**Background**

A packaging integrator needs a six-axis collaborative palletizing robot, with its stand and a carton gripper. It will work in halls where people stack cartons by hand today and will go on working beside it. Conveyor, pallet and controller come from others.

**Goals**

- Carry 20 kg of cartons below the gripper, even with arm and tool stretched out level.
- Handle cartons of 385 × 160 × 145 mm, up to 3 kg each, that arrive in rows with their long sides touching: 30 a minute, in full or part rows.
- Reach with the gripper's centre to 1,300 mm from the stand's axis, pointing down, for carton tops 290 to 1,600 mm above the floor.
- Notice contact with a person through two independent channels, and show when collaborative mode is on (ISO 10218, ISO/TS 15066).
- Hold 1.25 times the worst standing load on every axis without power.
- Let a pallet of 800 × 1,200 × 144 mm, pushed in by hand truck, come to rest in one place.

**Constraints**

- 300 a year. Works cost at most 30,000 US dollars without the controller.
- The stand is centred in a gap of 800 mm between conveyor and pallet. Only the pallet's guide may reach along the pallet's end.
- At most 500 kg in all. The concrete floor may be drilled.
- The controller feeds six servo axes at 200 V, 1.5 kW on average, and gives 24 V and 5 V. The site gives air at 6 bar, up to 450 l/min.
- Tools fit ISO 9409-1-80-6-M8.
- Two shifts a day indoors, with dust and wet wiping; the arm sealed to IP65.
- No cable or hose outside the moving links between stand and wrist.

**Design reasoning**

## Where the shoulder has to stand

The cups end 225 mm below the tool flange, and the flange lies 200 mm from the wrist's centre. Carton tops at 290 to 1,600 mm therefore put the wrist at 715 to 2,025 mm. I choose links of 820 and 880 mm, which reach 1,700 mm to the wrist.

| Stand | Level reach, lowest / highest carton | Verdict |
|---|---|---|
| Arm on the floor, shoulder at 380 mm | 1,666 / 428 mm | fails at the top |
| Lifting column | enough | a seventh axis that nothing needs |
| Fixed column of 1,200 mm, shoulder at 1,580 mm | 1,463 / 1,640 mm | chosen |

## Keeping it upright in a narrow gap

Stretched level, the cartons' centre hangs 2.20 m out, half a carton's height beyond the cups, and makes 20 × 9.81 × 2.20 = 432 N m. With estimated link masses the shoulder holds about 1,430 N m.

The column's feet stand 230 mm to each side of its axis. Some 420 kg, load included, resist with only 420 × 9.81 × 0.23 = 950 N m, so a loose column tips. Ballast against the shoulder's peak of 2,500 N m would bring the total to 2,500 / (9.81 × 0.23) = 1,100 kg, more than twice the mass limit. I anchor it instead. Each of the four feet has two anchors and is rated for 10 kN of pull; a stop should lift the worst one with about 3.4 kN.

A 250 × 250 × 8 mm square tube carries the arm. Under 1,430 N m its top turns by 0.1 mrad, which is 0.2 mm at the flange. The 2 mm skins are only cladding: they part along seams for access and would make a poor closed section.

Two folded angles on the floor make a corner for the pallet. One stops its end; the other runs along its side, in the 97 mm between the column's feet and the pallet, and its leg bends away at the entry so that the pallet doesn't catch on it. A low guide beam runs behind the stop, welded to the column's foot and standing on three feet of its own.

## Six hollow drives

No line may hang outside, so cables and air go through the joint axes. A motor with a solid shaft blocks that way. Frameless motors with hollow shafts and reducers leave bores of 35 mm in the three large joints and 22 mm in the small ones.

The largest strain wave unit here may carry 630 N m all day, which suits the elbow but not the shoulder. Swing and shoulder get a cycloidal unit that bears 1,640 N m. Torques at the joint, in N m:

| Axis | Standing load (estimate) | Rated | Peak | Brake |
|---|---|---|---|---|
| Swing | none | 519 | 1,449 | 966 |
| Shoulder | 1,430 | 1,558 | 2,500 | 2,576 |
| Elbow | 611 | 630 | 882 | 960 |
| Roll | 136 | 211 | 576 | 240 |
| Bend | 136 | 140 | 229 | 240 |
| Flange | small | 140 | 229 | 240 |

At the shoulder the motor sets the rating: 12.9 × 161 × 0.75 = 1,558 N m. At the elbow it could give 8.2 × 160 × 0.6 = 787 N m, so there the reducer sets it.

The output bearings carry the links alone, without a fork. The swing's is rated for 3,400 N m of tilt and sees about 2,500 at the shoulder's peak. The roll's is rated for 849 and should see about 730 at the elbow's peak.

Each drive is a cartridge that is run in on the bench. Five motor lengths and sizes share two end shields, two caps and two bushes. That serves the cost aim.

## Feeling a person

Motor current could show contact, but the strain wave units lose 40% of the torque on the way, and a light touch drowns in that. I put a steel torque sensor between each reducer and the next link: hub and rim joined by eight spokes. Two gauge bridges have separate boards, supplies and buses, and the safety controller compares them. Green lamps at elbow and wrist show collaborative mode.

The sensors answer only once someone is hit, and at full speed the gripper swings past at 1.4 × 1.3 = 1.8 m/s. Laser scanners must watch every open side of the cell, also behind the stacked pallet, and slow the arm before anyone comes within reach, to a speed measured by ISO/TS 15066.

## Six cartons in one lift

Thirty a minute leaves 2 s for a single carton, or 12 s for six. Swinging 120° out and back takes 240 / 80 = 3 s at full speed, so I lift six.

A side clamp needs room between cartons that touch. Suction takes them from above. Each carton gets six cups of 42 N, 252 N against a weight of 29 N, and its own ejector, so part rows work too. Six ejectors draw 6 × 63 = 378 l/min at 4 bar.

The plate measures 345 × 930 mm and stays inside the row's 385 × 960 mm, so a row can be set down against its neighbour.

## What 300 a year and the price allow

Milling the curved links from solid wastes most of each block, and dies for seven castings don't pay at this volume. Sand casting does. It asks for walls of about 8 mm in the links and 4 mm in the small cover, draft, 3 mm of stock on machined bores, and openings through which cores and tools get in.

| Pieces | Material | Process |
|---|---|---|
| Base, five arm links, forearm cover | aluminium A356 | sand cast, milled, painted |
| Motor housings, end shields, caps | aluminium 6061-T6; housings and shields bare to carry the earth | turned, drilled |
| Rotor shafts | steel C45 | turned, milled |
| Torque sensors | 42CrMo4 | turned, spokes milled |
| Cable tubes | aluminium 6063-T6 | drawn tube, ends turned |
| Harness bushes | acetal | turned |
| Tool flange | stainless 303 | turned, drilled |
| Column, skins, pallet guide | stainless 304, for wet wiping | sawn or cut, folded, welded |
| Gripper plate and bridge | aluminium 6061-T6 | laser cut, drilled |
| Gripper rails | aluminium 6063-T6 | sawn, drilled |
| Arm gaskets | NBR | cut from sheet |

Reducers, motors, brakes, encoders, bearings, seals, cups and ejectors are bought. The reducers are ordered with adapted ends, and the motors are wound for 200 V.

## Cables that only twist

The harness follows each axis and twists between a tie before it and one behind it, with free length for at most 360° a metre on each axis. Roll and bend share a metre, and reach 210 + 180 = 390° with both at their ends: the controller must bar that, or the leads must be rated for it, before release. In the base it also makes half a turn round the swing motor. An aluminium tube keeps it off the spinning shaft.

Two looms meet at a plate behind the elbow's cover, so the forearm comes off without rewiring the base. Lip seals and O-rings close the joints. A relief valve in the base opens at 0.1 bar if an air line splits inside.

## Building and servicing it

1. Build and run in the six drives.
2. Anchor the feet, then lower, level and clamp the column.
3. Close the base with its drive and loom, and bolt it on two dowels.
4. Add the links one by one, drawing the harness in. Plugged holes let a driver reach screws inside the necks.
5. Tie the harness at mid-travel, plug the couplings, and close the covers.
6. Fit the gripper, set the air regulator and calibrate.

Five round covers and the forearm's cover open for service. The roll drive's leads have none: to reach them, the forearm comes off and the drive comes out of it.

## Check against the brief

| Target | Verdict |
|---|---|
| 20 kg, stretched level | not shown yet: by estimate the bend needs 136 N m and may give 140 all day. With the gripper's plate 30 mm lower it would need (20 + 9) × 9.81 × 0.03 = 9 N m more, or 145. So the plate hangs only 170 mm below the flange, with flat hose bends. Six cartons of 3 kg need about 126. The elbow's 611 of 630 and the shoulder's 1,430 of 1,558 are thin too, so links and gripper must be weighed, and lightened if they exceed the estimate |
| 30 cartons a minute | to be tested for full rows, also at the slower speed with someone near. Missed for rows of one carton: these leave 2 s, and swinging alone takes 3. The buyer has to say how short part rows get, and whether they may wait to be filled up |
| 1,300 mm reach | met: 1,463 mm at the lowest carton, 1,640 at the highest |
| Contact sensing, standards | missed in part: two channels and lamps are provided, and are to be tested, but nothing yet slows the arm before a person comes within reach. The scanners' number, places and distances have to be worked out from the cell's layout and the arm's measured stopping times |
| Holding 1.25 times the load | met by estimate: 1.57 at the elbow, the least |
| Pallet rests in one place | met, if it is pushed home against both floor angles: the stop sets only how far the pallet goes in, so the side angle sets where it lies sideways, along 620 mm of its length |
| 800 mm gap | met: 343 mm from the axis on the conveyor's side, 303 toward the pallet; beyond that lies only the pallet's guide: its side angle up to the pallet's edge at 400, its beam and stop along the pallet's end |
| 500 kg | met: about 400 kg, estimated |
| 1.5 kW on average | to be tested: lifting the stretched arm at 80°/s would take 1,430 × 1.4 = 2.0 kW at the joint. The controller must hold such moves to 40°/s (the model still allows 80), which takes 1.0 kW at the joint and 1.0 / 0.75 = 1.3 kW from the motor |
| Air, 450 l/min | met by estimate: at the site's 6 bar the ejectors would draw 378 × 7 / 5 = 529, so a regulator on the column's back sits in the line before the base. It is set so that 4 bar reach the ejectors while all six draw: 378 at 4 bar, about 415 at 4.5. Whether the arm's 8 mm tube passes that much from 6 bar is to be worked out from its bore and length, then tested |
| Tool interface | met: six M8 threads on an 80 mm circle, a 50 mm pilot and an 8 mm pin |
| IP65 | to be tested |
| Two shifts | to be tested: stretched out, shoulder, elbow and bend hold 1,430, 611 and 136 N m, above their gears' 1,250, 402 and 87 N m for full life, so the arm mustn't work like that all day. Even with the tool pointing down, a level forearm loads the elbow with 611 − 136 = 475. The gears' life has to be worked out from the loads of a whole pallet; if it falls short, the elbow needs a larger unit |
| No outside lines | met up to the wrist: the sleeved harness, 32 mm thick in the bores of 35 and 19 in those of 22, stays inside the links as far as the flange housing |
| 30,000 dollars | not costed; served by sand castings, shared drive pieces and a plain tube column. Made and bought parts have to be quoted at 300 a year |

Travel is limited by monitored software, without hard stops. I set the controller's zones so that arm and gripper stay off the column, and its limits for the bend so that the gripper's plate stays off the forearm.

Still missing from the model that follows, and needed before its release: the scanners.

design.py (build123d, millimetres) builds the pieces and their assembly, and ends with product, the parts list, where each made piece names the folder of its shop programs. Its other words: bodies: what moves as one, the first standing still; joins: how the copies of a body hold; joints: a tree, each at 0 in the pose drawn; couples: gears, screws, belts and cables; cables: drawn only; order: each copy with the way it comes from, and how far; show: about six seconds of the product at work; stands: false if it is held, hung or bolted down; mounted: what a wall, door or bench holds; yearly: how many are made in a year; spec: the ratings, loads, sizes and flows of such a product; drives: what moves each axis; tools: tool points with their payload. Part 1 of 5:

FILE: design.py
"""Six-axis collaborative palletizing robot, 20 kg, on its column, with a carton gripper."""

import math
from collections import defaultdict
from dataclasses import dataclass, replace
from functools import cache

from build123d import *


# ---------------------------------------------------------------- axes and pose
COLUMN_H, SHOULDER_H, LOWER_ARM_L, FOREARM_L, FLANGE_L = 1200, 380, 820, 880, 200
SWING, LEAN, DROOP = 16.5, 38.4, 50.4  # arm's plane from +x, lower arm from upright, forearm below level

# ---------------------------------------------------------------- links
WALL, STOCK, OVERLENGTH, LEAD_IN = 8, 3, 12, 0.8  # cast wall, machining stock, spare length at a mouth, chamfer
SPIGOT_PLAY, PILOT_PLAY = 0.12, 0.06  # on the diameter, over 90 and under it
SEAM_GAP, RELIEF, GASKET_T, GASKET_GAP, BAND_T = 1, 1.5, 1, 0.85, 2.5
FOOT_W, FOOT_T, FOOT_BOLTS, FOOT_DOWELS = 296, 22, 260, [(-90, -134), (100, 134)]
FOOT_PIN, FOOT_PIN_DEPTH, FOOT_SLOT, FOOT_SLOT_R = 10, 13, 13, 4  # one dowel stands in a round hole of the base, the other in a slot that points at it
FOOT_OPENING, BOTTOM_D, BOTTOM_T, BOTTOM_PCD, BOTTOM_RECESS = 226, 249, 3, 238, 4  # the plate that closes the base lies in a recess of the foot
LIFT_M, LIFT_Y = 10, 92  # plugged threads in the foot's edge, for four swivel lifting eyes
VALVE_M, VALVE_AT, VALVE_SPOT = 20, (0, 128.5, 118), 28  # the relief valve, above the connector box
BASE_D, BASE_H, BASE_BAND_W = 245, 220, 24
COLLAR_D, COLLAR_H = 232, 13  # the base's collar stands inside the shoulder's neck, behind the band, and holds the swing's lip seal
BASE_TOP = BASE_H + COLLAR_H
BOX_W, BOX_H, BOX_FACE = 116, 88, 160  # the battery box and the connector box on the base
PLUG_Z, PLUG_FACE = 137, 129  # blanking plugs in the base's wall
PAD_W, PAD_TOP, PAD_FACE, PRY_W, PRY_H, PRY_DEPTH = 136, 88, 144, 28, 12, 10  # on the base's front: the rating plate's pad, and a notch for a lever
RATING_W, RATING_H, RATING_T, RATING_AT = 60, 44, 1, (32, 36)  # its middle, from the foot of the pad
EARTH_BOLT_AT = (133, -75, 52)  # beside the battery box
SHOULDER_D, SHOULDER_SEAM, SHOULDER_BACK, SHOULDER_SWELL = 246, -125, 200, 9
ARM_MID, ARM_LOW_FACE, ARM_TOP_FACE = -268, -400, -380  # the lower arm lies on the -y side
ELBOW_D, ELBOW_SEAM, ELBOW_BACK, ELBOW_SWELL = 220, -112, 118, 9
NECK_D, NECK_L, NECK_BAND_W = 194, 143, 15  # the elbow's neck, where the forearm rolls
WRIST_SEAM, WRIST_D, WRIST_BACK, PEAR_FACE = -88, 160, 87, -208
WRIST_W, WRIST_T, WRIST_LOW, WRIST_TOP, WRIST_CROWN = 216, 166, -88, 121, 170
HAND_D, HAND_SEAM, HAND_BORE, SPOT_D, SPOT_DEPTH = 160, 93, 138, 23, 1  # the spot faces seat the seals of buttons and sockets
BEACON_D, BEACON_H, BEACON_M, BEACON_TAIL, BEACON_SPOT = 28, 11, 16, 10, 2  # the green lamp on top of the wrist
PEAR_R, PEAR_NOSE_R, PEAR_L, PEAR_RIM, PEAR_T = 70, 54, 128, 16, 6
PEAR_SCREWS = [(53, 31), (-4, 62), (-68, 54), (-124, 46), (-166, 27)]  # and their mirror images
TOOL_D, TOOL_PCD, TOOL_PILOT, TOOL_PIN = 100, 80, 50, 8  # ISO 9409-1-80-6-M8
TOOL_PLATE_T, TOOL_BOSS_H, TOOL_SPIGOT_H, TOOL_SCREWS = 6, 8, 5, 149
BUTTON_Z, BUTTON_ANGLES, SOCKET_ANGLE, AIR_ANGLE = -150, (-62, -34), -126, 20

# Sections of the flowing links: place along the link, extent across, extent along the pull, fullness.
BASE_ROWS = [(FOOT_T - 6, -143, 143, -143, 143, 3.4), (60, -141, 141, -141, 141, 3.3), (110, -133, 133, -133, 133, 2.8),
             (160, -126, 126, -126, 126, 2.25), (200, -123, 123, -123, 123, 2), (BASE_TOP + OVERLENGTH, -121.5, 121.5, -121.5, 121.5, 2)]
ARM_ROWS = [(-20, -108, 100, -96, 96, 2.2), (60, -133, 80, -95, 95, 2.2), (135, -155, 43, -91, 91, 2.2), (207, -170, 12, -87, 87, 2.2),
            (280, -181, -8, -84, 84, 2.2), (375, -187, -20, -82, 82, 2.2), (485, -185, -19, -81, 81, 2.2), (585, -167, 1, -81, 81, 2.2),
            (663, -145, 27, -82, 82, 2.2), (740, -119, 60, -83, 83, 2.2), (835, -88, 84, -83, 83, 2.2)]
FOREARM_ROWS = [(NECK_L - OVERLENGTH, -97, 97, -97, 97, 2), (190, -98, 98, -98, 98, 2), (245, -95, 95, -95, 95, 2), (330, -85, 80, -82, 82, 2),
                (400, -82, 58, -70, 70, 2), (480, -96, 27, -60, 60, 2.1), (560, -130, -16, -54, 54, 2.3), (640, -175, -66, -52, 52, 2.7),
                (700, -198, -91, -54, 54, 3.2), (760, -203, -99, -60, 60, 3.8), (820, -203, -101, -66, 66, 4), (FOREARM_L, -203, -101, -68, 68, 4)]

# ---------------------------------------------------------------- column
COLUMN_W, COLUMN_FACE, SKIN_T, SKIN_R = 500, 275, 2, 3  # twelve faces: four wide ones, and two at each corner
SKIN_LOW, SKIN_SEAM, SKIN_TOP, STRIP_W, STRIP_GAP = 134, 508, 1171, 14, 6
TOP_W, TOP_T, CORE_W, CORE_WALL, CORE_R = 330, 27, 250, 8, 16  # the top is faced to this after welding
WELL_D, DRAIN_D = 220, 20  # the top's opening, and the hole in the sole that vents and drains the core
CORE_PLAY, PIP_W, PIP_AT, BEAM_PLAY = 1.5, 24, 90, 1.4  # round the core, but for pips on two sides that place a bulkhead; over the beam, which lies in its lugs
SOLE_W, SOLE_Z, SOLE_T, SOLE_FRONT, SOLE_BACK = 440, 113, 20, -595, 295
BULKHEAD_T, BULKHEAD_Z = 8, (150, 490, 526, 1150)
KEEL_W, KEEL_H, KEEL_WALL, KEEL_R, KEEL_X, KEEL_L = 40, 60, 4, 6, 105, 860
HOOD_EAVE, HOOD_PITCH, HOOD_RIDGE, HOOD_SEAM = 268, 30, 70, -300  # the sloping foot cover
RIB_T, RIB_Y, HOOD_SCREWS = 10, (SOLE_FRONT + 5, HOOD_SEAM - 22, HOOD_SEAM + 22), (50, 105)
FEET = [(-230, -515), (230, -515), (-230, 270), (230, 270)]
STUD_M, SHOE_T, SHOE_W, SHOE_ANCHORS, SLEEVE_D, SLEEVE_L, NUT_H = 20, 10, 84, 55, 30, 45, 18  # the column's feet have an anchor on each side of a fixed stud
ANCHOR_R, LEVELLING = 62, 6  # from the stud of a foot under the beam to the anchor in its lug; every foot's travel each way
BEAM_W, BEAM_R, BEAM_Y, BEAM_Z, BEAM_X, BEAM_FEET = 65, 6, -655, 207, (-340, 1078), (-300, 300, 1046)
LUG_X, LUG_T, SOCKET_D, SOCKET_TOP_D, SOCKET_NECK, SOCKET_Z, SOCKET_V = 190, 8, 36, 54, 22, 113, 7
BOSS_D, BOSS_L = 56, 16  # on the beam's free end
GUIDE_X, GUIDE_Y, GUIDE_W, GUIDE_H, GUIDE_T = (440, 1070), -590, 150, 75, 4
SIDE_X, SIDE_Y, SIDE_L, SIDE_W, SIDE_LEAD = 400, 200, 620, 85, (60, 15)  # the angle along the pallet's side: the pallet's edge, its own entry end, and the length and slope of its lead-in

# ---------------------------------------------------------------- gripper
PLATE_W, PLATE_L, PLATE_T, PLATE_Z = 345, 930, 8, -170  # its underside, below the tool flange
CUP_PITCH, CUP_ROW, CUPS_ALONG, HOLDER_H, HOLDER_TAIL, FITTING_H = 80, 152, 12, 36, 14, 21
RAIL_W, RAIL_H, RAIL_WALL, RAIL_R, RAIL_X, RAIL_L = 25, 40, 2.5, 3, 76, 860
LOOP_TOP = (-32, -60, -32, -32, -60, -32)  # of the tubes on the six ports of an ejector
POST_D, POST_Y, BRIDGE_W, BRIDGE_L, BRIDGE_T, ADAPTER_H, ADAPTER_D, ADAPTER_PCD, ADAPTER_PIN = 18, 22, 70, 180, 12, 52, 62, 46, 6
EJECTOR_H, EJECTOR_PORTS, EJECTOR_AIR, EJECTOR_PLUG = 30, (-55, -33, -11, 11, 33, 55), 108, -100
BLOCK_H, BLOCK_PORTS = 26, [11.5 * k for k in range(-3, 4)]  # of the air distributor and the signal box
DECK_H = 22  # of these and the ejectors, under their screws
EJECTOR_W, EJECTOR_BELLY = 36, 26  # its nozzles lie between the rails
AIR_D, AIR_M, BRANCH_D = 8, 16, 6  # the air line, the thread of its bulkheads, and the tubes to the ejectors

# ---------------------------------------------------------------- joints
BOARD_L, BOARD_W, BOARD_T, BOARD_R, BOARD_HOLES = 44, 24, 1.6, 2, [(-17, -8), (17, -8)]
BOARD_PLUGS, PLUG_H = {"in": (-14, 7.6), "key": (0, 7.6), "out": (14, 7.6), "gauges": (0.4, -7.6)}, 6
CHANNELS = {"A": 0, "B": 180}  # each torque sensor has two bridges, each with its own board, supply and bus
GAUGE_OFF = {"A": 2.2, "B": -2.2}  # outward from the middle of a spoke
CORD, GROOVE_W, GROOVE_H, RING_IN = 1.5, 2, 1.2, 2.3  # O-rings, squeezed by a fifth, and how far they lie inside their bores
CLIP_T, CLIP_W, CLIP_FOOT, CLIP_H, CLIP_NECK, CLIP_HOLES = 2, 16, 15, 14, 8, [(10.5, -4), (10.5, 4)]  # the harness is tied to clips on sensors and motor caps
TIE_W, TIE_T, TIE_Z, TIE_SLOT = 3.6, 1.2, 9, 4.2
EARTH_Y, TERMINAL_T, BARREL_D, BARREL_L = 12, 0.8, 3.2, 5  # the earth stud on each end shield, and its terminal
BOND_M, BOND_D, BASE_BOND, ELBOW_BOND = 6, 2.2, 33.75, 150  # the earth studs of base and elbow, their wire, and their angles between the joints' screws
ENCODER_L, MOTOR_DISC, READER, OUTPUT_DISC, SKIRT = 10, (0.5, 2), (3, 7.5), (8.5, 10), 3  # the encoder's case and what lies in it, from the brake's back
SEAT_STEP, HUB_L, HUB_SLIT, HUB_EAR = 0.5, 5.5, 1, 4  # the shoulders that its discs lie against, and the slit hub of the output disc
READER_SEAT, READER_SOCKET = 5, (14, 7, 6)  # under the heads of its screws; its socket's width, height and stand-out
CAP_H, CAP_T, CAP_SKIRT, CAP_CLIP, BUSH_OUT, BUSH_WALL = 9, 3, 1.5, -30, 2, 2  # the motor cap, its clip's angle from the sockets, and its bush
BUSH_COLLAR, COLLAR_PLAY = 1.5, 0.4  # the bush's collar, as high as it is thick, lies flush in a recess inside the cap
LOOP_R = 92  # in the base, the harness goes half round the motor
COUPLING_T, COUPLING_POST, COUPLING_ANGLE, COUPLING_ROW = 3, 60, 30, 12  # in the elbow, a plate on two posts holds two rows of couplings
ACCESS_RISE, ACCESS_WALL = 9, 16  # the thread of a plugged hole for the driver, above and below the top of its plug
DOWEL_PLAY, DOWEL_GRIP, DOWEL_L = 0.05, 0.02, {4: 10, 6: 16}  # a dowel is pressed halfway into one piece, and slides into the next
PITCH = {2.5: 0.45, 3: 0.5, 4: 0.7, 5: 0.8, 6: 1, 8: 1.25, 10: 1.5, 12: 1.75, 16: 2, 20: 2.5}
CLEAR = {2.5: 2.9, 3: 3.4, 4: 4.5, 5: 5.5, 6: 6.6, 8: 9, 10: 11, 16: 18}
G18, G18_PITCH = 9.73, 0.907  # G1/8 pipe thread


@dataclass(frozen=True)
class Motor:
    """A frameless servo motor with its housing, rear bearing, brake, encoder and cap. Lengths run back from the reducer"""
    torque: float  # N m, all day
    peak: float
    d: float  # stator
    stack: float
    slots: int
    gap_d: float
    bore: float  # rotor
    winding: float  # overhang at each end
    lead_room: float
    spigot: float  # of the reducer, and of the end shield
    nose: float  # the end of the reducer's input
    nose_d: float
    nose_bore: float
    nose_pcd: float
    nose_m: float
    nose_l: float
    housing_d: float
    inner_d: float  # behind the stator's shoulder
    tie_pcd: float
    tie_m: float
    tie_l: float
    shield_t: float
    journal: float
    bearing_d: float
    shaft_bore: float
    tube_d: float
    tube_bore: float
    bundle: float  # the harness in its padded sleeve
    brake: float  # N m
    brake_d: float
    brake_l: float
    brake_pcd: float
    brake_m: float
    brake_screw: float
    encoder_d: float  # its discs
    socket: tuple  # width, height, length
    core: float  # phases and earth, over the insulation
    lead_hole: float  # in the end shield
    lead_y: float
    bond: float  # of the cable tube in the reducer's output
    spacer: float  # under the sensor boards
    board_r: float

    start = property(lambda m: m.nose + 4)  # of the lamination stack
    nose_grip = property(lambda m: m.nose_l - (m.nose - m.spigot) + NOSE_CLEAR)  # shaft under the heads of the nose screws
    housing_l = property(lambda m: m.start + m.stack + m.winding + m.lead_room)
    back = property(lambda m: m.housing_l + m.shield_t)  # the face that carries the brake
    brake_back = property(lambda m: m.back + m.brake_l)
    length = property(lambda m: m.brake_back + READER[1])  # to the shaft's end
    cap_back = property(lambda m: m.brake_back + ENCODER_L + CAP_H)
    lead_x = property(lambda m: (m.brake_d + m.housing_d) / 4 - 1)  # on the end shield, outside the brake
    case_d = property(lambda m: m.housing_d - 12)  # of the encoder
    case_bore = property(lambda m: m.encoder_d + 3)
    brake_seat = property(lambda m: m.brake_screw - m.shield_t - m.spigot + 1)  # under the sunk heads of the brake's screws
    shaft_seat = property(lambda m: m.journal - 2 * SEAT_STEP)  # of the encoder's motor disc
    tube_seat = property(lambda m: m.tube_d - 2 * SEAT_STEP)  # at both ends of the cable tube
    cap_r = property(lambda m: m.case_d / 2 - 4.5)  # of the cap's screws
    bush_d = property(lambda m: m.tube_seat + 2 * BUSH_WALL)
    size = property(lambda m: "Large" if m.d > 100 else "Small")


MOTOR_L = Motor(torque=8.2, peak=23, d=115, stack=50, slots=24, gap_d=87, bore=72, winding=6.5, lead_room=7.5, spigot=3,
                nose=8, nose_d=70, nose_bore=52, nose_pcd=61, nose_m=4, nose_l=12, housing_d=140, inner_d=111.5, tie_pcd=128, tie_m=6, tie_l=90,
                shield_t=7, journal=50, bearing_d=65, shaft_bore=42, tube_d=40, tube_bore=35, bundle=32,
                brake=6, brake_d=116, brake_l=15, brake_pcd=104, brake_m=5, brake_screw=16, encoder_d=84,
                socket=(32, 13, 19), core=2.2, lead_hole=10, lead_y=-5.5, bond=20, spacer=14, board_r=30)
MOTOR_H = replace(MOTOR_L, torque=12.9, peak=36, stack=80, nose_l=40, tie_l=120, brake=16, brake_l=24, brake_screw=25)
MOTOR_M = replace(MOTOR_L, torque=4.3, peak=12, stack=25, tie_l=65)
MOTOR_S = Motor(torque=1.5, peak=4.2, d=70, stack=22, slots=18, gap_d=53, bore=45, winding=5, lead_room=6, spigot=2,
                nose=6, nose_d=45, nose_bore=29, nose_pcd=38, nose_m=2.5, nose_l=12, housing_d=88, inner_d=68, tie_pcd=79.5, tie_m=3, tie_l=60,
                shield_t=7, journal=30, bearing_d=42, shaft_bore=26.5, tube_d=25, tube_bore=22, bundle=19,
                brake=1.5, brake_d=70, brake_l=15, brake_pcd=62, brake_m=3, brake_screw=16, encoder_d=52,
                socket=(24, 10.5, 9), core=1.3, lead_hole=6, lead_y=-3.8, bond=10, spacer=6, board_r=25)
MOTOR_R = replace(MOTOR_S, torque=2.2, peak=6, stack=32, nose_l=20, tie_l=70)
BEARING_W, WAVE_H, BRAKE_PILOT = 7, 2, 1  # the rear bearing, the wave spring that loads its outer ring, and the brake's pilot behind that
BEARING_IN = BEARING_W + WAVE_H + BRAKE_PILOT
LIP, END_PLAY = 1.5, 0.4  # the outer ring floats short of a lip in the end shield
FLAT, NOSE_THREAD = 0.7, 4.5  # the flat that drives brake and encoder; depth of the threads in the reducer's input
NOSE_CLEAR = 1  # between the tips of the nose screws and the back of the reducer's housing


@dataclass(frozen=True)
class Gear:
    """A hollow reducer with its torque sensor and seal. z = 0 is the seat of its flange, the output looks up"""
    size: int
    d: float  # flange
    flange_t: float
    pcd: float
    screws: int
    m: float
    screw_l: float
    seat_t: float  # the casting's wall under the flange
    body_d: float
    depth: float
    out_z: float
    out_d: float
    out_pcd: float
    out_m: float
    out_l: float
    pilot_d: float
    hub_d: float  # torque sensor
    hub_t: float
    spoke: float
    rim_d: float
    rim_bore: float
    rim_t: float
    seal_t: float
    link_pcd: float  # axial screws of the next link
    link_screws: int
    link_m: float
    link_l: float
    web_t: float
    dowel: float  # one clocks each of the joint's three flanges
    motor: Motor
    from_below: bool = False  # the link's screws go through the rim, into its web
    collar: float = 0  # how far the link that holds the unit reaches into the next

    rim_low = property(lambda g: g.out_z + RELIEF)
    rim_top = property(lambda g: g.rim_low + g.rim_t)
    hub_top = property(lambda g: g.out_z + g.hub_t)
    seal_d = property(lambda g: g.rim_d + g.seal_t + 6)
    seam = property(lambda g: g.rim_low + g.seal_t + 0.5)  # the end face of the link that holds the unit
    next_face = property(lambda g: g.seam + SEAM_GAP)  # the face opposite, of the link on the sensor
    next_end = property(lambda g: g.next_face - g.collar)
    ring_z = property(lambda g: g.next_face + RING_IN)
    web_back = property(lambda g: g.rim_top + g.web_t)
    tube_top = property(lambda g: g.out_z - 5)


GEAR_50 = Gear(50, d=220, flange_t=18, pcd=203, screws=16, m=8, screw_l=35, seat_t=17, body_d=186, depth=54, out_z=36, out_d=148, out_pcd=112, out_m=10, out_l=30, pilot_d=78,
               hub_d=136, hub_t=16, spoke=8, rim_d=212, rim_bore=172, rim_t=32, seal_t=8, link_pcd=186, link_screws=12, link_m=8, link_l=30, web_t=14, dowel=6, motor=MOTOR_H)
GEAR_45 = Gear(45, d=195, flange_t=16, pcd=180, screws=18, m=6, screw_l=30, seat_t=15, body_d=160, depth=44, out_z=32, out_d=134, out_pcd=100, out_m=8, out_l=25, pilot_d=78,
               hub_d=122, hub_t=14, spoke=7, rim_d=193, rim_bore=162, rim_t=26, seal_t=8, link_pcd=178, link_screws=12, link_m=8, link_l=25, web_t=12, dowel=6, motor=MOTOR_L)
GEAR_40 = Gear(40, d=175, flange_t=14, pcd=158, screws=12, m=6, screw_l=25, seat_t=14, body_d=140, depth=40, out_z=30, out_d=118, out_pcd=88, out_m=6, out_l=20, pilot_d=56,
               hub_d=104, hub_t=12, spoke=10, rim_d=173, rim_bore=134, rim_t=22, seal_t=6, link_pcd=148, link_screws=8, link_m=6, link_l=20, web_t=10, dowel=4, motor=MOTOR_R)
GEAR_25 = Gear(25, d=115, flange_t=9, pcd=102, screws=12, m=4, screw_l=16, seat_t=10, body_d=90, depth=27.5, out_z=21, out_d=76, out_pcd=57, out_m=4, out_l=12, pilot_d=42,
               hub_d=69, hub_t=8, spoke=6, rim_d=113, rim_bore=91, rim_t=17, seal_t=6, link_pcd=102, link_screws=8, link_m=5, link_l=16, web_t=8, dowel=4, motor=MOTOR_S)
# The shoulder's seat stands over part of the swing sensor's rim, so this is screwed to the neck from below. Its wider spokes carry the whole arm.
# The unit stands high in the base, so that the sleeved harness turns freely between its cap and the bottom plate.
GEAR_J1 = replace(GEAR_50, motor=MOTOR_M, spoke=12, rim_t=19, link_pcd=192, link_l=25, from_below=True, collar=COLLAR_H)
SPOKES, OUT_SCREWS = 8, 12


@dataclass(frozen=True)
class Band:
    """The rubber strip round a neck."""
    d: float
    width: float

    seat_d = property(lambda b: b.d - 2 * BAND_T)


BASE_BAND, ELBOW_BAND = Band(BASE_D, BASE_BAND_W), Band(NECK_D, NECK_BAND_W)


@dataclass(frozen=True)
class Cover:
    """A round cover with six rim screws, and the opening under it."""
    d: float
    pcd: float
    opening: float
    t: float = 10
    m: float = 5
    start: float = 0


COVER_L, COVER_M, COVER_S = Cover(216, 190, 202), Cover(174, 148, 130), Cover(140, 124, 115, t=8, m=4)

# ---------------------------------------------------------------- frames: each link's own, and each joint's reducer in its link
BASE = Pos(0, 0, COLUMN_H)
SHOULDER = BASE * Pos(0, 0, SHOULDER_H) * Rot(0, 0, SWING)
LOWER_ARM = SHOULDER * Rot(0, LEAN, 0)
ELBOW = LOWER_ARM * Pos(0, 0, LOWER_ARM_L) * Rot(0, DROOP - LEAN, 0)
FOREARM = ELBOW
WRIST = FOREARM * Pos(FOREARM_L, 0, 0) * Rot(0, -DROOP, 0)
HAND = WRIST * Rot(0, 0, -SWING)
TOOL = HAND * Pos(0, 0, -FLANGE_L)

FLIP, TO_Y, TO_MINUS_Y, TO_X, TO_MINUS_X = Rot(180, 0, 0), Rot(-90, 0, 0), Rot(90, 0, 0), Rot(0, 90, 0), Rot(0, -90, 0)  # where z then points
J1_SEAT = Pos(0, 0, BASE_TOP - GEAR_J1.seam)  # in the base
J2_SEAT = Pos(0, SHOULDER_SEAM + GEAR_50.seam, 0) * TO_MINUS_Y  # in the shoulder
J3_SEAT = Pos(0, ELBOW_SEAM - GEAR_45.seam, LOWER_ARM_L) * TO_Y  # in the lower arm
J4_SEAT = Pos(NECK_L + GEAR_40.next_face, 0, 0) * TO_MINUS_X  # in the forearm's root
J5_SEAT = Pos(FOREARM_L, WRIST_SEAM - GEAR_25.seam, 0) * TO_Y  # in the forearm's end
J6_SEAT = Pos(0, 0, GEAR_25.seam - HAND_SEAM) * FLIP  # in the wrist
J1_TURN, J3_TURN, J5_TURN = (Rot(0, 0, a) for a in (90, 80, 150))  # these drives turn their sockets and clips toward the harness
SWING_SENSOR_TURN = 105  # its screws then lie beside the shoulder's seat

# ================================================================ features
X, Y, Z = Vector(1, 0, 0), Vector(0, 1, 0), Vector(0, 0, 1)
UP, DOWN = (Align.CENTER, Align.CENTER, Align.MIN), (Align.CENTER, Align.CENTER, Align.MAX)


def sin(degrees):
    return math.sin(math.radians(degrees))


def cos(degrees):
    return math.cos(math.radians(degrees))


def tan(degrees):
    return math.tan(math.radians(degrees))


def ring(pcd, count, z=0.0, start=0.0):
    return [Rot(0, 0, start + 360 * k / count) * Pos(pcd / 2, 0, z) for k in range(count)]


def radial(r, z, angles):
    return [Rot(0, 0, a) * Pos(r, 0, z) * TO_X for a in angles]


def spots(points, z=0.0):
    return [Pos(x, y, z) for x, y in points]


def on(frame, places):
    return [frame * p for p in places]


def flipped(places):
    return [p * FLIP for p in places]


def outline(points):
    """A closed sketch through (x, y); a third number chamfers that corner, or rounds it if negative."""
    with BuildSketch() as sketch:
        Polygon(*[p[:2] for p in points], align=None)
        for x, y, size in (p for p in points if len(p) > 2 and p[2]):
            corner = sketch.vertices().sort_by_distance((x, y, 0))[0]
            if size > 0:
                chamfer(corner, size)
            else:
                fillet(corner, -size)
    return sketch.sketch


def turned(profile):
    """The body of revolution about z of a profile of (radius, z)."""
    half = Plane.XZ * outline(profile)
    with BuildPart() as body:
        revolve(half, Axis.Z)
    return body.part


def sleeve(outer, bore, low, high):
    return turned([(bore / 2, low), (outer / 2, low), (outer / 2, high), (bore / 2, high)])


def groove(bore, z):
    """What an O-ring's groove about z takes from a spigot that goes into that bore."""
    return sleeve(bore + 2, bore - 2 * GROOVE_H, z - GROOVE_W / 2, z + GROOVE_W / 2)


def slab(sketch, low, high):
    with BuildPart() as body:
        extrude(Pos(0, 0, low) * sketch, high - low, dir=(0, 0, 1))
    return body.part


@dataclass
class Holes:
    """Like holes. Each place lies on the face, with z pointing out of it."""
    places: list
    d: float
    depth: float
    kind: str = "drill"  # or tap, ream
    pitch: float = 0
    counterbore: tuple = (0, 0)  # diameter, depth

    lead = property(lambda h: h.pitch or PITCH[h.d])
    drill_d = property(lambda h: round(20 * {"drill": h.d, "ream": h.d - 0.2}.get(h.kind, 0) or 20 * (h.d - h.lead)) / 20)
    drill_depth = property(lambda h: h.depth + (2 * h.lead if h.kind == "tap" else 1 if h.kind == "ream" else 0))

    def cutter(self):
        r, (bore, deep) = self.d / 2, self.counterbore
        mouth = [(bore / 2, 1), (bore / 2, -deep), (r, -deep)] if bore else [(r, 1)]
        pilot = [] if self.kind == "drill" else [(self.drill_d / 2, -self.depth), (self.drill_d / 2, -self.drill_depth)]
        return turned([(0, 1), *mouth, (r, -self.depth), *pilot, (0, -self.drill_depth)])

    def threads(self):
        ends = [(p.position, (p * Pos(0, 0, -self.depth)).position) for p in self.places if self.kind == "tap"]
        return [{"male": False, "d": self.d, "pitch": self.lead, "from": a, "to": b} for a, b in ends]


def tapped(places, m, depth, pitch=0):
    return Holes(places, m, depth, "tap", pitch)


def tapped_through(places, m, wall, pitch=0):
    return tapped(places, m, wall + 2 * (pitch or PITCH[m]) + 0.5, pitch)


def clearance(places, m, wall, **head):
    return Holes(places, CLEAR[m], wall + 1, **head)


def dowel_seats(places, d, wall=0):
    """Half a dowel deep, or through a wall."""
    return Holes(places, d - DOWEL_GRIP, (wall or DOWEL_L[d] / 2) + 0.5, "ream")


def dowel_holes(places, d, wall):
    return Holes(places, d + DOWEL_PLAY, wall + 0.5, "ream")


def drill(patterns):
    """Cuts hole patterns from the part that is being built."""
    for holes in patterns:
        cutter = holes.cutter()
        with Locations(*holes.places):
            add(cutter, mode=Mode.SUBTRACT)


def flowing(rows, plane, wall=0.0):
    """A smooth solid along the plane's x through rows (x, y0, y1, z0, z1, fullness); with a wall, the room inside it."""
    def slope(k, i):
        a, b = rows[max(k - 1, 0)], rows[min(k + 1, len(rows) - 1)]
        return (b[i] - a[i]) / (b[0] - a[0])

    def oval(x, y0, y1, z0, z1, n):
        turns = [(cos(a), sin(a)) for a in range(0, 360, 15)]
        reach = [(abs(c) ** n + abs(s) ** n) ** (-1 / n) for c, s in turns]
        points = [plane.from_local_coords((x, (y0 + y1 + (y1 - y0) * r * c) / 2, (z0 + z1 + (z1 - z0) * r * s) / 2)) for (c, s), r in zip(turns, reach)]
        return Wire([Edge.make_spline(points, periodic=True, parameters=list(range(len(points) + 1)))])

    inset = [(r[0], *(r[i] + wall * min(math.hypot(1, slope(k, i)), 1.4) * (1 if i % 2 else -1) for i in range(1, 5)), r[5]) for k, r in enumerate(rows)]
    return Solid.make_loft([oval(*row) for row in inset])


def joined(first, second, radius):
    """Two bodies as one, blended where they meet."""
    with BuildPart() as body:
        add(first)
        add(second)
        fillet(new_edges(first, second, combined=body.part), radius)
    return body.part


@dataclass
class Mouth:
    """A machined opening of a casting. Its origin lies on the end face, with z pointing out."""
    at: Location
    face: Sketch  # the land that is faced
    steps: list = ()  # bores as (diameter, depth), the widest first
    holes: list = ()
    band: tuple = ()  # a step outside, for a band or as a collar: diameter, width
    back: tuple = ()  # the screws' land behind a web: diameter, depth
    opening: Sketch = None  # a cored opening, where nothing is bored
    inward: float = 30  # how far the opening runs in to meet the room

    reach = property(lambda m: m.band[0] / 2 + 20 if m.band else max(v.length for v in m.face.outer_wire().positions([k / 48 for k in range(48)])) + 10)

    def core(self, outward):
        """The sand that forms this opening, with stock left on every bore and floor."""
        if self.opening:
            return self.at * slab(self.opening, -self.inward, outward)
        profile, top = [(0, outward)], outward
        for d, depth in self.steps:
            low = STOCK - depth if depth < self.steps[-1][1] else -depth - 6
            profile += [(d / 2 - STOCK, top), (d / 2 - STOCK, low)]
            top = low
        return self.at * turned([*profile, (0, top)])

    def cutter(self):
        profile, top = [(0, 2 * OVERLENGTH), (self.reach, 2 * OVERLENGTH)], 0
        if self.band:
            profile += [(self.reach, -self.band[1]), (self.band[0] / 2, -self.band[1]), (self.band[0] / 2, 0)]
        else:
            profile += [(self.reach, 0)]
        for d, depth in self.steps:
            profile += [(d / 2, top, LEAD_IN), (d / 2, -depth)]
            top = -depth
        if self.back:
            d, depth = self.back
            profile[-1:] = [(profile[-1][0], -depth), (d / 2, -depth), (d / 2, -depth - 6)]
            top = -depth - 6
        return self.at * turned([*profile, (0, top)])

    def placed_holes(self):
        return [replace(h, places=on(self.at, h.places)) for h in self.holes]


def disc(d):
    with BuildSketch() as sketch:
        Circle(d / 2)
    return sketch.sketch.face()


def flange_dowel(gear, z):
    return ring(gear.pcd, 1, z, 180 / gear.screws)


def reducer_mouth(seat, gear, outside_d, bond=None):
    """Takes a reducer and its seal: seal bore, room for the flange, H7 pilot, the flange's threads and its dowel. bond: the angle of an earth stud behind the seat."""
    behind = gear.seam + gear.seat_t
    steps = [(gear.seal_d, gear.seam - gear.rim_low), (gear.d + 2, gear.seam), (gear.body_d, behind + (STOCK + 1 if bond else 2))]
    holes = [tapped_through(ring(gear.pcd, gear.screws, -gear.seam), gear.m, gear.seat_t + 1), dowel_seats(flange_dowel(gear, -gear.seam), gear.dowel)]
    if bond:
        holes.append(tapped_through(ring(gear.pcd, 1, -gear.seam, bond), BOND_M, gear.seat_t + 1))
    return Mouth(seat * Pos(0, 0, gear.seam), disc(outside_d), steps, holes, band=(COLLAR_D, gear.collar) if gear.collar else (), back=(gear.d, behind) if bond else ())


def link_screws(gear, z):
    return ring(gear.link_pcd, gear.link_screws, z, 180 / gear.link_screws)


def on_web(gear, angle, z):
    return ring(gear.link_pcd, 1, z, angle)[0]


def sensor_mouth(seat, gear, outside_d, band=None, threads=()):
    """Fits over a torque sensor's rim, and is screwed and dowelled to its face. threads: more of them in the web, as (size, angle)."""
    at, deep, wall = seat * Pos(0, 0, gear.next_end) * FLIP, gear.rim_top - gear.next_end, gear.web_t + STOCK
    recess = [(COLLAR_D + 2 * SEAM_GAP, gear.collar)] if gear.collar else []
    steps = [*recess, (gear.rim_d, deep), (gear.rim_bore, deep + wall + 1)]
    screws = tapped_through(link_screws(gear, -deep), gear.link_m, gear.web_t + 1) if gear.from_below else clearance(link_screws(gear, -deep), gear.link_m, wall)
    holes = [screws, dowel_holes([on_web(gear, 0, -deep)], gear.dowel, wall), *(tapped_through([on_web(gear, -a, -deep)], m, wall) for m, a in threads)]
    back = () if gear.from_below else (gear.link_pcd + 1.5 * gear.link_m + 4, deep + gear.web_t)
    return Mouth(at, disc(outside_d), steps, holes, band=(band.seat_d, band.width) if band else (), back=back)


def cover_mouth(at, cover):
    """A land for a round cover. Bosses for its screws stand into the opening where this is wider than their circle."""
    with BuildSketch() as opening:
        Circle(cover.opening / 2)
        if cover.opening > cover.pcd:
            with PolarLocations(cover.pcd / 2 + 4, 6):
                Circle(12, mode=Mode.SUBTRACT)
            fillet(opening.vertices(), 4)
    return Mouth(at, disc(cover.d + 4), holes=[tapped(ring(cover.pcd, 6), cover.m, 3 * cover.m - 3)], opening=opening.sketch)


def machined(outside, room, mouths, holes=()):
    """A casting, hollow through to every mouth, with these faced, bored and drilled."""
    with BuildPart() as core:
        add(room)
        for mouth in mouths:
            add(mouth.core(40))
    with BuildPart() as link:
        add(outside)
        add(core.part, mode=Mode.SUBTRACT)
        for mouth in mouths:
            add(mouth.cutter(), mode=Mode.SUBTRACT)
            drill(mouth.placed_holes())
        drill(holes)
    return link.part


def seen_from(frame, place):
    return frame.inverse() * place

# ================================================================ cast links
def box_outline(inset=0.0, low=None):
    """The face of a box on the base, about its middle."""
    w, h, low = BOX_W / 2 - inset, BOX_H / 2 - inset, inset - BOX_H / 2 if low is None else low
    return outline([(-w, low, -4), (w, low, -4), (w, h, inset - 26), (-w, h, inset - 26)]).face()


def bottom_screws(z):
    return ring(BOTTOM_PCD, 8, z, 22.5)


BOX_SCREWS = [(-50, -34), (50, -34), (-44, 30), (44, 30)]
BATTERY_BOX, CONNECTOR_BOX = (Rot(0, 0, a) * Pos(0, -BOX_FACE, BOX_H / 2) * TO_MINUS_Y for a in (90, 180))
FOOT_HOLES = [(x * FOOT_BOLTS / 2, y * FOOT_BOLTS / 2) for x in (-1, 1) for y in (-1, 1)]
PLUGS = [Rot(0, 0, a) * Pos(x, -PLUG_FACE, PLUG_Z) * Rot(82, 0, 0) for a in (0, 90) for x in (-9, 9)]
BASE_MOUTHS = [
    Mouth(FLIP, outline([(x * FOOT_W / 2, y * FOOT_W / 2, -18) for x, y in ((-1, -1), (1, -1), (1, 1), (-1, 1))]).face(), [(BOTTOM_D + 1, BOTTOM_RECESS)], opening=disc(FOOT_OPENING),
          holes=[clearance(spots(FOOT_HOLES), 16, FOOT_T + STOCK), tapped(bottom_screws(-BOTTOM_RECESS), 3, 8),
                 Holes(spots([(x, -y) for x, y in FOOT_DOWELS[:1]]), FOOT_PIN + DOWEL_PLAY, FOOT_PIN_DEPTH, "ream")]),
    reducer_mouth(J1_SEAT * J1_TURN, GEAR_J1, BASE_D, BASE_BOND),
    *(Mouth(at, box_outline(), holes=[tapped(spots(BOX_SCREWS), 4, 9)], opening=box_outline(15), inward=56) for at in (BATTERY_BOX, CONNECTOR_BOX))]
BASE_SPOT_FACES = Holes(spots(FOOT_HOLES, FOOT_T + 2), 32, 2)
PLUG_HOLES = tapped_through([plug * Pos(0, 0, 1) for plug in PLUGS], 6, WALL + 3)
EARTH_BOLT, VALVE = Pos(*EARTH_BOLT_AT) * TO_X, Pos(*VALVE_AT) * TO_Y
BASE_SIDE_HOLES = [Holes([EARTH_BOLT * Pos(0, 0, 6)], 6, WALL + 10, "tap", counterbore=(15, 6)), Holes([VALVE * Pos(0, 0, 6)], VALVE_M, WALL + 12, "tap", 1.5, (VALVE_SPOT, 6))]
LIFT_HOLES = tapped([Rot(0, 0, a) * Pos(FOOT_W / 2, y, FOOT_T / 2) * TO_X for a in (0, 180) for y in (-LIFT_Y, LIFT_Y)], LIFT_M, 2 * LIFT_M)
DOWEL_SLOT = Location(Plane(FOOT_DOWELS[1], x_dir=Vector(FOOT_DOWELS[1]) - Vector(FOOT_DOWELS[0]), z_dir=Z))
PAD = Pos(0, -PAD_FACE, FOOT_T) * Rot(88, 0, 0)  # its face leans back with the draft


@cache
def base_casting():
    along = Plane((0, 0, 0), x_dir=(0, 0, 1), z_dir=(0, 1, 0))
    with BuildPart() as foot:
        with BuildSketch(Plane.XY.offset(-STOCK)):
            RectangleRounded(FOOT_W, FOOT_W, 18)
        extrude(amount=FOOT_T + 2 + STOCK, taper=2)
        fillet(foot.faces().sort_by(Axis.Z)[-1].edges(), 2)
    with BuildPart() as outside:
        add(flowing(BASE_ROWS, along))
        for at in (BATTERY_BOX, CONNECTOR_BOX):
            low, top = -BOX_H / 2 - STOCK, BOX_H / 2
            add(at * slab(outline([(-BOX_W / 2 - 2, low), (BOX_W / 2 + 2, low), (BOX_W / 2, top, -26), (-BOX_W / 2, top, -26)]), -50, 6))
            fillet(outside.edges(Select.NEW).filter_by(lambda edge: edge.bounding_box().max.Z > FOOT_T), 6)
        add(foot.part)
        w, h = PAD_W / 2, PAD_TOP - FOOT_T
        add(PAD * slab(outline([(-w, 0), (w, 0), (w - 2, h, -6), (2 - w, h, -6)]), -20, 0))
    top = J1_SEAT.position.Z - GEAR_J1.seat_t - STOCK
    with BuildPart() as room:
        add(flowing(BASE_ROWS, along, WALL + 1))
        with Locations((0, 0, FOOT_T + 2)):
            Box(FOOT_W, FOOT_W, top - FOOT_T - 2, align=UP, mode=Mode.INTERSECT)
    return outside.part, room.part


def make_base():
    with BuildPart() as base:
        add(machined(*base_casting(), BASE_MOUTHS, [BASE_SPOT_FACES, PLUG_HOLES, LIFT_HOLES, *BASE_SIDE_HOLES]))
        with BuildSketch():
            with Locations((0, -FOOT_W / 2)):
                RectangleRounded(PRY_W, 2 * PRY_DEPTH, 6)
        extrude(amount=PRY_H, mode=Mode.SUBTRACT)
        with BuildSketch(DOWEL_SLOT):
            RectangleRounded(FOOT_SLOT, FOOT_PIN + DOWEL_PLAY, FOOT_SLOT_R)
        extrude(amount=FOOT_PIN_DEPTH, mode=Mode.SUBTRACT)
    return base.part


SINK_D = 6.9  # takes the head of an ISO 10642 M3, just under flush


def bottom_blank():
    return flat_piece(disc(BOTTOM_D), BOTTOM_T, holes=bottom_screws(0), hole_d=CLEAR[3])


def make_bottom_plate():
    with BuildPart() as plate:
        add(bottom_blank())
        with Locations(*bottom_screws(BOTTOM_T)):
            CounterSinkHole(CLEAR[3] / 2, SINK_D / 2, counter_sink_angle=90)
    return plate.part


def make_bottom_gasket():
    return flat_piece(disc(BOTTOM_D), GASKET_T, [disc(FOOT_OPENING)], bottom_screws(0), CLEAR[3])


def make_rating_plate():
    with BuildSketch() as shape:
        RectangleRounded(RATING_W, RATING_H, 2)
    return flat_piece(shape.sketch, RATING_T)


J1_IN_SHOULDER = seen_from(SHOULDER, BASE * J1_SEAT * Rot(0, 0, SWING + SWING_SENSOR_TURN))  # the output has turned with the link
SHOULDER_MOUTHS = [sensor_mouth(J1_IN_SHOULDER, GEAR_J1, BASE_D, BASE_BAND),
                   reducer_mouth(J2_SEAT, GEAR_50, SHOULDER_D),
                   cover_mouth(Pos(0, SHOULDER_BACK, 0) * TO_Y, COVER_L)]


def barrel(*side):
    """A body of revolution along y, whose side is a smooth curve through (radius, y)."""
    with BuildPart() as body:
        with BuildSketch(Plane.XZ):
            with BuildLine():
                Spline(*side)
                Polyline(side[-1], (0, side[-1][1]), (0, side[0][1]), side[0])
            make_face()
        revolve(axis=Axis.Z)
    return TO_Y * Rot(0, 0, -90) * body.part


def access_holes(side, screws, m, out):
    """Plugged holes in a barrel, through which a straight driver reaches the screws inside"""
    curve, places = Edge.make_spline(side).positions([k / 400 for k in range(401)]), []
    for at in (screw.position for screw in screws):
        r, off = min(curve, key=lambda p: abs(p.Y - at.Y)).X, abs(at.cross(out).Y) + m / 2
        seat = math.floor(math.sqrt(r * r - off * off))
        places.append(Location(Plane(at + out * (seat + ACCESS_RISE - at.dot(out)), z_dir=out)))
    return tapped(places, m, ACCESS_RISE + ACCESS_WALL)


SHOULDER_WIDE, SHOULDER_LAND = SHOULDER_D / 2 + SHOULDER_SWELL, COVER_L.d / 2 + 2
SHOULDER_SIDE = [(SHOULDER_D / 2 - 1, SHOULDER_SEAM - 40), (SHOULDER_D / 2, SHOULDER_SEAM), (SHOULDER_D / 2 + 4, -20), (SHOULDER_WIDE, 110),
                 (SHOULDER_WIDE - 3, SHOULDER_BACK - 36), (SHOULDER_LAND, SHOULDER_BACK), (SHOULDER_LAND - 10, SHOULDER_BACK + 6)]
SHOULDER_ACCESS = access_holes(SHOULDER_SIDE, on(J1_IN_SHOULDER, ring(GEAR_J1.out_pcd, OUT_SCREWS)), 12, Z)


@cache
def shoulder_casting():
    r, wide, foot = SHOULDER_D / 2, SHOULDER_WIDE, BASE_H + SEAM_GAP - SHOULDER_H
    neck = turned([(0, foot - OVERLENGTH), (BASE_D / 2 + 2, foot - OVERLENGTH), (r - 10, 0), (0, 0)])
    drum = barrel(*SHOULDER_SIDE)
    with BuildPart() as outside:
        add(joined(drum, neck, 16))
        split(bisect_by=Plane.XZ.offset(OVERLENGTH - SHOULDER_SEAM), keep=Keep.BOTTOM)
    wall = J2_SEAT.position.Y + GEAR_50.seat_t
    floor = foot + GEAR_J1.web_back - GEAR_J1.next_end
    with BuildPart() as room:
        add(turned([(0, floor), (BASE_D / 2 - 11, floor, -6), (r - 10 - WALL, 0), (0, 0)]))
        split(bisect_by=Plane.XZ.offset(-wall), keep=Keep.BOTTOM)
        add(TO_Y * turned([(0, wall), (r - WALL, wall, -6), (wide - WALL - 1, 110), (wide - WALL - 4, SHOULDER_BACK - 38, -10), (r - 20, SHOULDER_BACK - 16), (0, SHOULDER_BACK - 16)]))
    return outside.part, room.part


def make_shoulder_housing():
    return machined(*shoulder_casting(), SHOULDER_MOUTHS, [SHOULDER_ACCESS])


J2_IN_ARM = seen_from(LOWER_ARM, SHOULDER * J2_SEAT * Rot(0, 0, -LEAN))
LOWER_ARM_MOUTHS = [sensor_mouth(J2_IN_ARM, GEAR_50, SHOULDER_D),
                    reducer_mouth(J3_SEAT * J3_TURN, GEAR_45, ELBOW_D),
                    cover_mouth(Pos(0, ARM_LOW_FACE, 0) * TO_MINUS_Y * Rot(0, 0, 30), COVER_L),
                    cover_mouth(Pos(0, ARM_TOP_FACE, LOWER_ARM_L) * TO_MINUS_Y * Rot(0, 0, 27), COVER_M)]

@cache
def lower_arm_casting():
    along = Plane((0, ARM_MID, 0), x_dir=(0, 0, 1), z_dir=(0, 1, 0))
    top, low, high, face, brow = Pos(0, 0, LOWER_ARM_L), SHOULDER_D / 2, ELBOW_D / 2, ARM_LOW_FACE, ARM_TOP_FACE
    low_land, top_land = COVER_L.d / 2 + 1, COVER_M.d / 2 + 1
    hub = barrel((low - 2, SHOULDER_SEAM + OVERLENGTH), (low - 1, -160), (low + 0.2, -215), (low + 1, ARM_MID), (low - 3.5, face + 32), (low_land, face), (low_land - 9, face - 6))
    head = barrel((high, ELBOW_SEAM + OVERLENGTH), (high, -160), (high - 1.5, -230), (high - 6, -300), (high - 12, brow + 32), (top_land, brow), (top_land - 5, brow - 6))
    outside = joined(joined(Rot(0, 180, 0) * hub, flowing(ARM_ROWS, along), 25), top * head, 16)
    web, seat = J2_IN_ARM.position.Y - GEAR_50.rim_top - GEAR_50.web_t - STOCK, J3_SEAT.position.Y - GEAR_45.seat_t
    with BuildPart() as room:
        add(flowing(ARM_ROWS, along, WALL))
        add(TO_Y * turned([(0, web), (low - WALL - 1, web, -5), (low - WALL, ARM_MID), (low - WALL - 3, face + 36, -8), (103, face + 16), (0, face + 16)]))
        add(top * TO_Y * turned([(0, seat), (high - WALL - 1, seat, -5), (high - WALL - 3.5, ARM_MID), (high - WALL - 11, brow + 36, -8), (82, brow + 16), (0, brow + 16)]))
    return outside, room.part


def make_lower_arm():
    return machined(*lower_arm_casting(), LOWER_ARM_MOUTHS)


J3_IN_ELBOW = seen_from(ELBOW, LOWER_ARM * J3_SEAT * Rot(0, 0, DROOP - LEAN))
ELBOW_MOUTHS = [sensor_mouth(J3_IN_ELBOW, GEAR_45, ELBOW_D, threads=[(BOND_M, ELBOW_BOND), (5, -COUPLING_ANGLE), (5, COUPLING_ANGLE)]),
                sensor_mouth(J4_SEAT, GEAR_40, NECK_D, ELBOW_BAND),
                cover_mouth(Pos(0, ELBOW_BACK, 0) * TO_Y, COVER_L)]
ELBOW_SIDE = [(ELBOW_D / 2 - 1.5, ELBOW_SEAM - OVERLENGTH), (ELBOW_D / 2 + ELBOW_SWELL, 0), (ELBOW_D / 2 - 1.5, ELBOW_BACK + OVERLENGTH)]
ELBOW_ACCESS = access_holes(ELBOW_SIDE, on(J4_SEAT, link_screws(GEAR_40, 0)), 8, -X)


@cache
def elbow_casting():
    r = ELBOW_D / 2
    wide = r + ELBOW_SWELL
    drum = barrel(*ELBOW_SIDE)
    neck = turned([(0, 0), (r - 3, 0), (NECK_D / 2, NECK_L - NECK_BAND_W), (NECK_D / 2, NECK_L + OVERLENGTH), (0, NECK_L + OVERLENGTH)])
    wall = J3_IN_ELBOW.position.Y + GEAR_45.rim_top + GEAR_45.web_t + STOCK
    front = J4_SEAT.position.X - GEAR_40.web_back - STOCK
    with BuildPart() as room:
        add(TO_X * turned([(0, 0), (r - 3 - WALL, 0), (NECK_D / 2 - WALL, front, -6), (0, front)]))
        split(bisect_by=Plane.XZ.offset(-wall - 1), keep=Keep.BOTTOM)
        add(TO_Y * turned([(0, wall), (r - 4, wall, -3), (wide - WALL, 0, -200), (r - WALL + 1.5, ELBOW_BACK - 16), (0, ELBOW_BACK - 16)]))
    return joined(Rot(0, 90, 0) * drum, TO_X * neck, 8), room.part


def make_elbow_housing():
    return machined(*elbow_casting(), ELBOW_MOUTHS, [ELBOW_ACCESS])


def pear(big, small, length=PEAR_L):
    """Two circles and their tangents; the small one lies toward -x."""
    s = (big - small) / length
    c = math.sqrt(1 - s * s)
    a, b = Vector(-big * s, big * c), Vector(-length - small * s, small * c)
    with BuildSketch() as sketch:
        with BuildLine():
            ThreePointArc((a.X, -a.Y), (big, 0), a)
            Line(a, b)
            ThreePointArc(b, (-length - small, 0), (b.X, -b.Y))
            Line((b.X, -b.Y), (a.X, -a.Y))
        make_face()
    return sketch.sketch.face()


PEAR = Pos(FOREARM_L, PEAR_FACE, 0) * TO_MINUS_Y
PEAR_HOLES = [(x, side * y) for x, y in PEAR_SCREWS for side in (-1, 1)]
PEAR_OPENING = pear(PEAR_R - PEAR_RIM, PEAR_NOSE_R - PEAR_RIM)
FOREARM_MOUTHS = [reducer_mouth(J4_SEAT, GEAR_40, NECK_D),
                  reducer_mouth(J5_SEAT * J5_TURN, GEAR_25, WRIST_D),
                  Mouth(PEAR, pear(PEAR_R + 3, PEAR_NOSE_R + 1), holes=[tapped(spots(PEAR_HOLES), 4, 9)], opening=PEAR_OPENING)]


@cache
def forearm_casting():
    end, r = Pos(FOREARM_L, 0, 0) * TO_Y, WRIST_D / 2
    with BuildPart() as outside:
        add(flowing(FOREARM_ROWS, Plane.XY))
        add(end * turned([(0, PEAR_FACE - OVERLENGTH), (PEAR_R + 2, PEAR_FACE - OVERLENGTH), (PEAR_R + 2, PEAR_FACE), (r - 2, PEAR_FACE + 18, -30),
                          (r - 1, WRIST_SEAM + OVERLENGTH), (0, WRIST_SEAM + OVERLENGTH)]))
        add(PEAR * slab(pear(PEAR_R + 1, PEAR_NOSE_R + 1), -34, OVERLENGTH))
    wall = J5_SEAT.position.Y - GEAR_25.seat_t
    with BuildPart() as room:
        add(flowing(FOREARM_ROWS, Plane.XY, WALL - 1))
        split(bisect_by=Plane.YZ.offset(J4_SEAT.position.X + GEAR_40.seat_t))
        add(end * sleeve(WRIST_D - 22, 0, wall, 0), mode=Mode.SUBTRACT)
        add(PEAR * slab(pear(PEAR_R, PEAR_NOSE_R), -15, 0), mode=Mode.SUBTRACT)
        add(end * turned([(0, PEAR_FACE + 16), (r - 10, PEAR_FACE + 16, -5), (r - 9, wall - 1, -5), (0, wall - 1)]))
    return outside.part, room.part


def make_forearm():
    return machined(*forearm_casting(), FOREARM_MOUTHS)


J5_IN_WRIST = seen_from(WRIST, FOREARM * J5_SEAT * Rot(0, 0, -DROOP))
WRIST_MOUTHS = [sensor_mouth(J5_IN_WRIST, GEAR_25, WRIST_D),
                reducer_mouth(J6_SEAT, GEAR_25, HAND_D),
                cover_mouth(Pos(0, WRIST_BACK, 0) * TO_Y, COVER_S)]
BEACON = Pos(0, 0, WRIST_TOP - BEACON_SPOT)
BEACON_HOLES = [Holes([Pos(0, 0, WRIST_TOP)], BEACON_D + 1, BEACON_SPOT), tapped_through([BEACON], BEACON_M, WALL - BEACON_SPOT, 1)]


@cache
def wrist_casting():
    def block(inset):
        """A rounded block, drafted both ways from y = 0."""
        w, crown, low, top = WRIST_W / 2 - inset, WRIST_CROWN / 2 - inset, WRIST_LOW + inset, WRIST_TOP - inset
        side = Plane.XZ * outline([(-w, low, inset - 76), (w, low, inset - 76), (w, 0, inset - 90), (crown, top, inset - 40), (-crown, top, inset - 40), (-w, 0, inset - 90)])
        with BuildPart() as body:
            extrude(side, WRIST_T / 2 - inset, both=True, taper=2)
            ends = body.faces().filter_by(Plane.XZ)
            fillet(ends.edges(), 16 - inset)
        return body.part

    seam = WRIST_SEAM + SEAM_GAP
    with BuildPart() as outside:
        add(block(0))
        add(turned([(0, -HAND_SEAM - OVERLENGTH), (HAND_D / 2, -HAND_SEAM - OVERLENGTH), (HAND_D / 2, -20), (0, -20)]))
        add(TO_Y * turned([(0, seam - OVERLENGTH), (WRIST_D / 2 - 2, seam - OVERLENGTH), (WRIST_D / 2 - 1.2, seam + 8), (0, seam + 8)]))
        add(TO_Y * turned([(0, WRIST_BACK - 8), (COVER_S.d / 2 + 2, WRIST_BACK - 8), (COVER_S.d / 2 + 1, WRIST_BACK + OVERLENGTH), (0, WRIST_BACK + OVERLENGTH)]))
    wall = J5_IN_WRIST.position.Y + GEAR_25.rim_top + GEAR_25.web_t + STOCK
    with BuildPart() as room:
        add(block(WALL - 1.5))
        with Locations((0, wall, J6_SEAT.position.Z + GEAR_25.seat_t)):
            Box(300, WRIST_BACK - 14 - wall, 300, align=(Align.CENTER, Align.MIN, Align.MIN), mode=Mode.INTERSECT)
    return outside.part, room.part


def make_wrist_housing():
    return machined(*wrist_casting(), WRIST_MOUTHS, BEACON_HOLES)


# ================================================================ joints: made pieces
def finished(profile, holes=(), cuts=()):
    with BuildPart() as piece:
        add(turned(profile))
        for cut in cuts:
            add(cut, mode=Mode.SUBTRACT)
        drill(holes)
    return piece.part


def tie_places(motor, z):
    return ring(motor.tie_pcd, 6, z, 30)


def brake_places(motor, z):
    return ring(motor.brake_pcd, 3, z, 60)


def reader_places(motor, z):
    return ring(motor.brake_pcd, 3, z, 30)


def motor_housing_profile(motor):
    """z runs back from the reducer. The stator is bonded in the bore that also centres the housing."""
    r, bore, inner, seat = motor.housing_d / 2, motor.d / 2 + 0.025, motor.inner_d / 2, motor.start + motor.stack
    return [(bore, 0, 0.5), (r, 0, 0.5), (r, motor.housing_l, 0.5), (inner, motor.housing_l, 0.5), (inner, seat), (bore, seat)]


def motor_housing_holes(motor):
    return [clearance(tie_places(motor, motor.housing_l), motor.tie_m, motor.housing_l - 0.8)]


def motor_housing(motor):
    """The notch at +x takes the motor's socket."""
    width, depth, _ = motor.socket
    notch = Pos(motor.housing_d / 2, 0, motor.housing_l) * Box(50, width, 2 * depth, mode=Mode.PRIVATE)
    return finished(motor_housing_profile(motor), motor_housing_holes(motor), [notch])


def make_heavy_motor_housing():
    return motor_housing(MOTOR_H)


def make_large_motor_housing():
    return motor_housing(MOTOR_L)


def make_medium_motor_housing():
    return motor_housing(MOTOR_M)


def make_long_motor_housing():
    return motor_housing(MOTOR_R)


def make_small_motor_housing():
    return motor_housing(MOTOR_S)


def rotor_seat_end(motor):
    return motor.start + motor.stack + 2


def rotor_shaft_profile(motor):
    """Pilot in the reducer's input, collar, rotor seat, bearing shoulder, journal, and the seat of the encoder's motor disc."""
    bore, pilot, seat, journal = motor.shaft_bore / 2, motor.nose_bore / 2 - 0.015, motor.bore / 2 - 0.015, motor.journal / 2
    front, collar, end, shoulder = motor.nose - 3, motor.nose + 2, rotor_seat_end(motor), motor.back - BEARING_IN
    disc_seat, disc_stop = motor.shaft_seat / 2, motor.brake_back + MOTOR_DISC[0]
    return [(bore, front, 0.3), (pilot, front, 0.3), (pilot, motor.nose), (seat + 2, motor.nose), (seat + 2, collar), (seat, collar), (seat, end, 0.3),
            (journal + 1.4, end), (journal + 1.4, shoulder), (journal, shoulder), (journal, disc_stop), (disc_seat, disc_stop), (disc_seat, motor.length, 0.3), (bore, motor.length, 0.3)]


def rotor_shaft_holes(motor):
    end = rotor_seat_end(motor)
    head = (2 * motor.nose_m, end - motor.nose - motor.nose_grip)
    return [clearance(ring(motor.nose_pcd, 6, end), motor.nose_m, end - motor.nose, counterbore=head)]


def drive_flat(motor, play=0.0):
    """What the flat takes from the journal; z = 0 is the back of the end shield."""
    return Pos(motor.journal / 2 - FLAT + play, 0, 0.5 + 10 * play) * Box(5, 30, 60, align=(Align.MIN, Align.CENTER, Align.MIN), mode=Mode.PRIVATE)


def rotor_shaft(motor):
    return finished(rotor_shaft_profile(motor), rotor_shaft_holes(motor), [Pos(0, 0, motor.back) * drive_flat(motor)])


def make_heavy_rotor_shaft():
    return rotor_shaft(MOTOR_H)


def make_large_rotor_shaft():
    return rotor_shaft(MOTOR_L)


def make_medium_rotor_shaft():
    return rotor_shaft(MOTOR_M)


def make_long_rotor_shaft():
    return rotor_shaft(MOTOR_R)


def make_small_rotor_shaft():
    return rotor_shaft(MOTOR_S)


def end_shield_profile(motor):
    """z = 0 lies on the motor housing. Its spigot is loose, so that it centres itself on the bearing before its screws are drawn up."""
    r, spigot, seat, t = motor.housing_d / 2, (motor.inner_d - SPIGOT_PLAY) / 2, motor.bearing_d / 2 + 0.01, motor.shield_t
    floor = t - BEARING_IN - END_PLAY
    low = min(floor - LIP, -motor.spigot)
    hub = [(seat + 3, low), (seat + 3, -motor.spigot)] if low < -motor.spigot else []
    return [(seat - LIP, low, 0.3), *hub, (spigot, -motor.spigot, 0.5), (spigot, 0), (r, 0, 0.3), (r, t, 0.5), (seat, t, 0.4), (seat, floor), (seat - LIP, floor)]


def earth_stud(motor, z):
    return Pos(motor.lead_x, EARTH_Y, z)


def lead_way(motor, z):
    return Pos(motor.lead_x, motor.lead_y, z)


def end_shield_holes(motor):
    t = motor.shield_t
    return [clearance(tie_places(motor, t), motor.tie_m, t), tapped_through(brake_places(motor, t), motor.brake_m, t + motor.spigot),
            tapped([earth_stud(motor, t)], 3, 8.5), Holes([lead_way(motor, t)], motor.lead_hole, t + 1)]


def make_large_end_shield():
    return finished(end_shield_profile(MOTOR_L), end_shield_holes(MOTOR_L))


def make_small_end_shield():
    return finished(end_shield_profile(MOTOR_S), end_shield_holes(MOTOR_S))
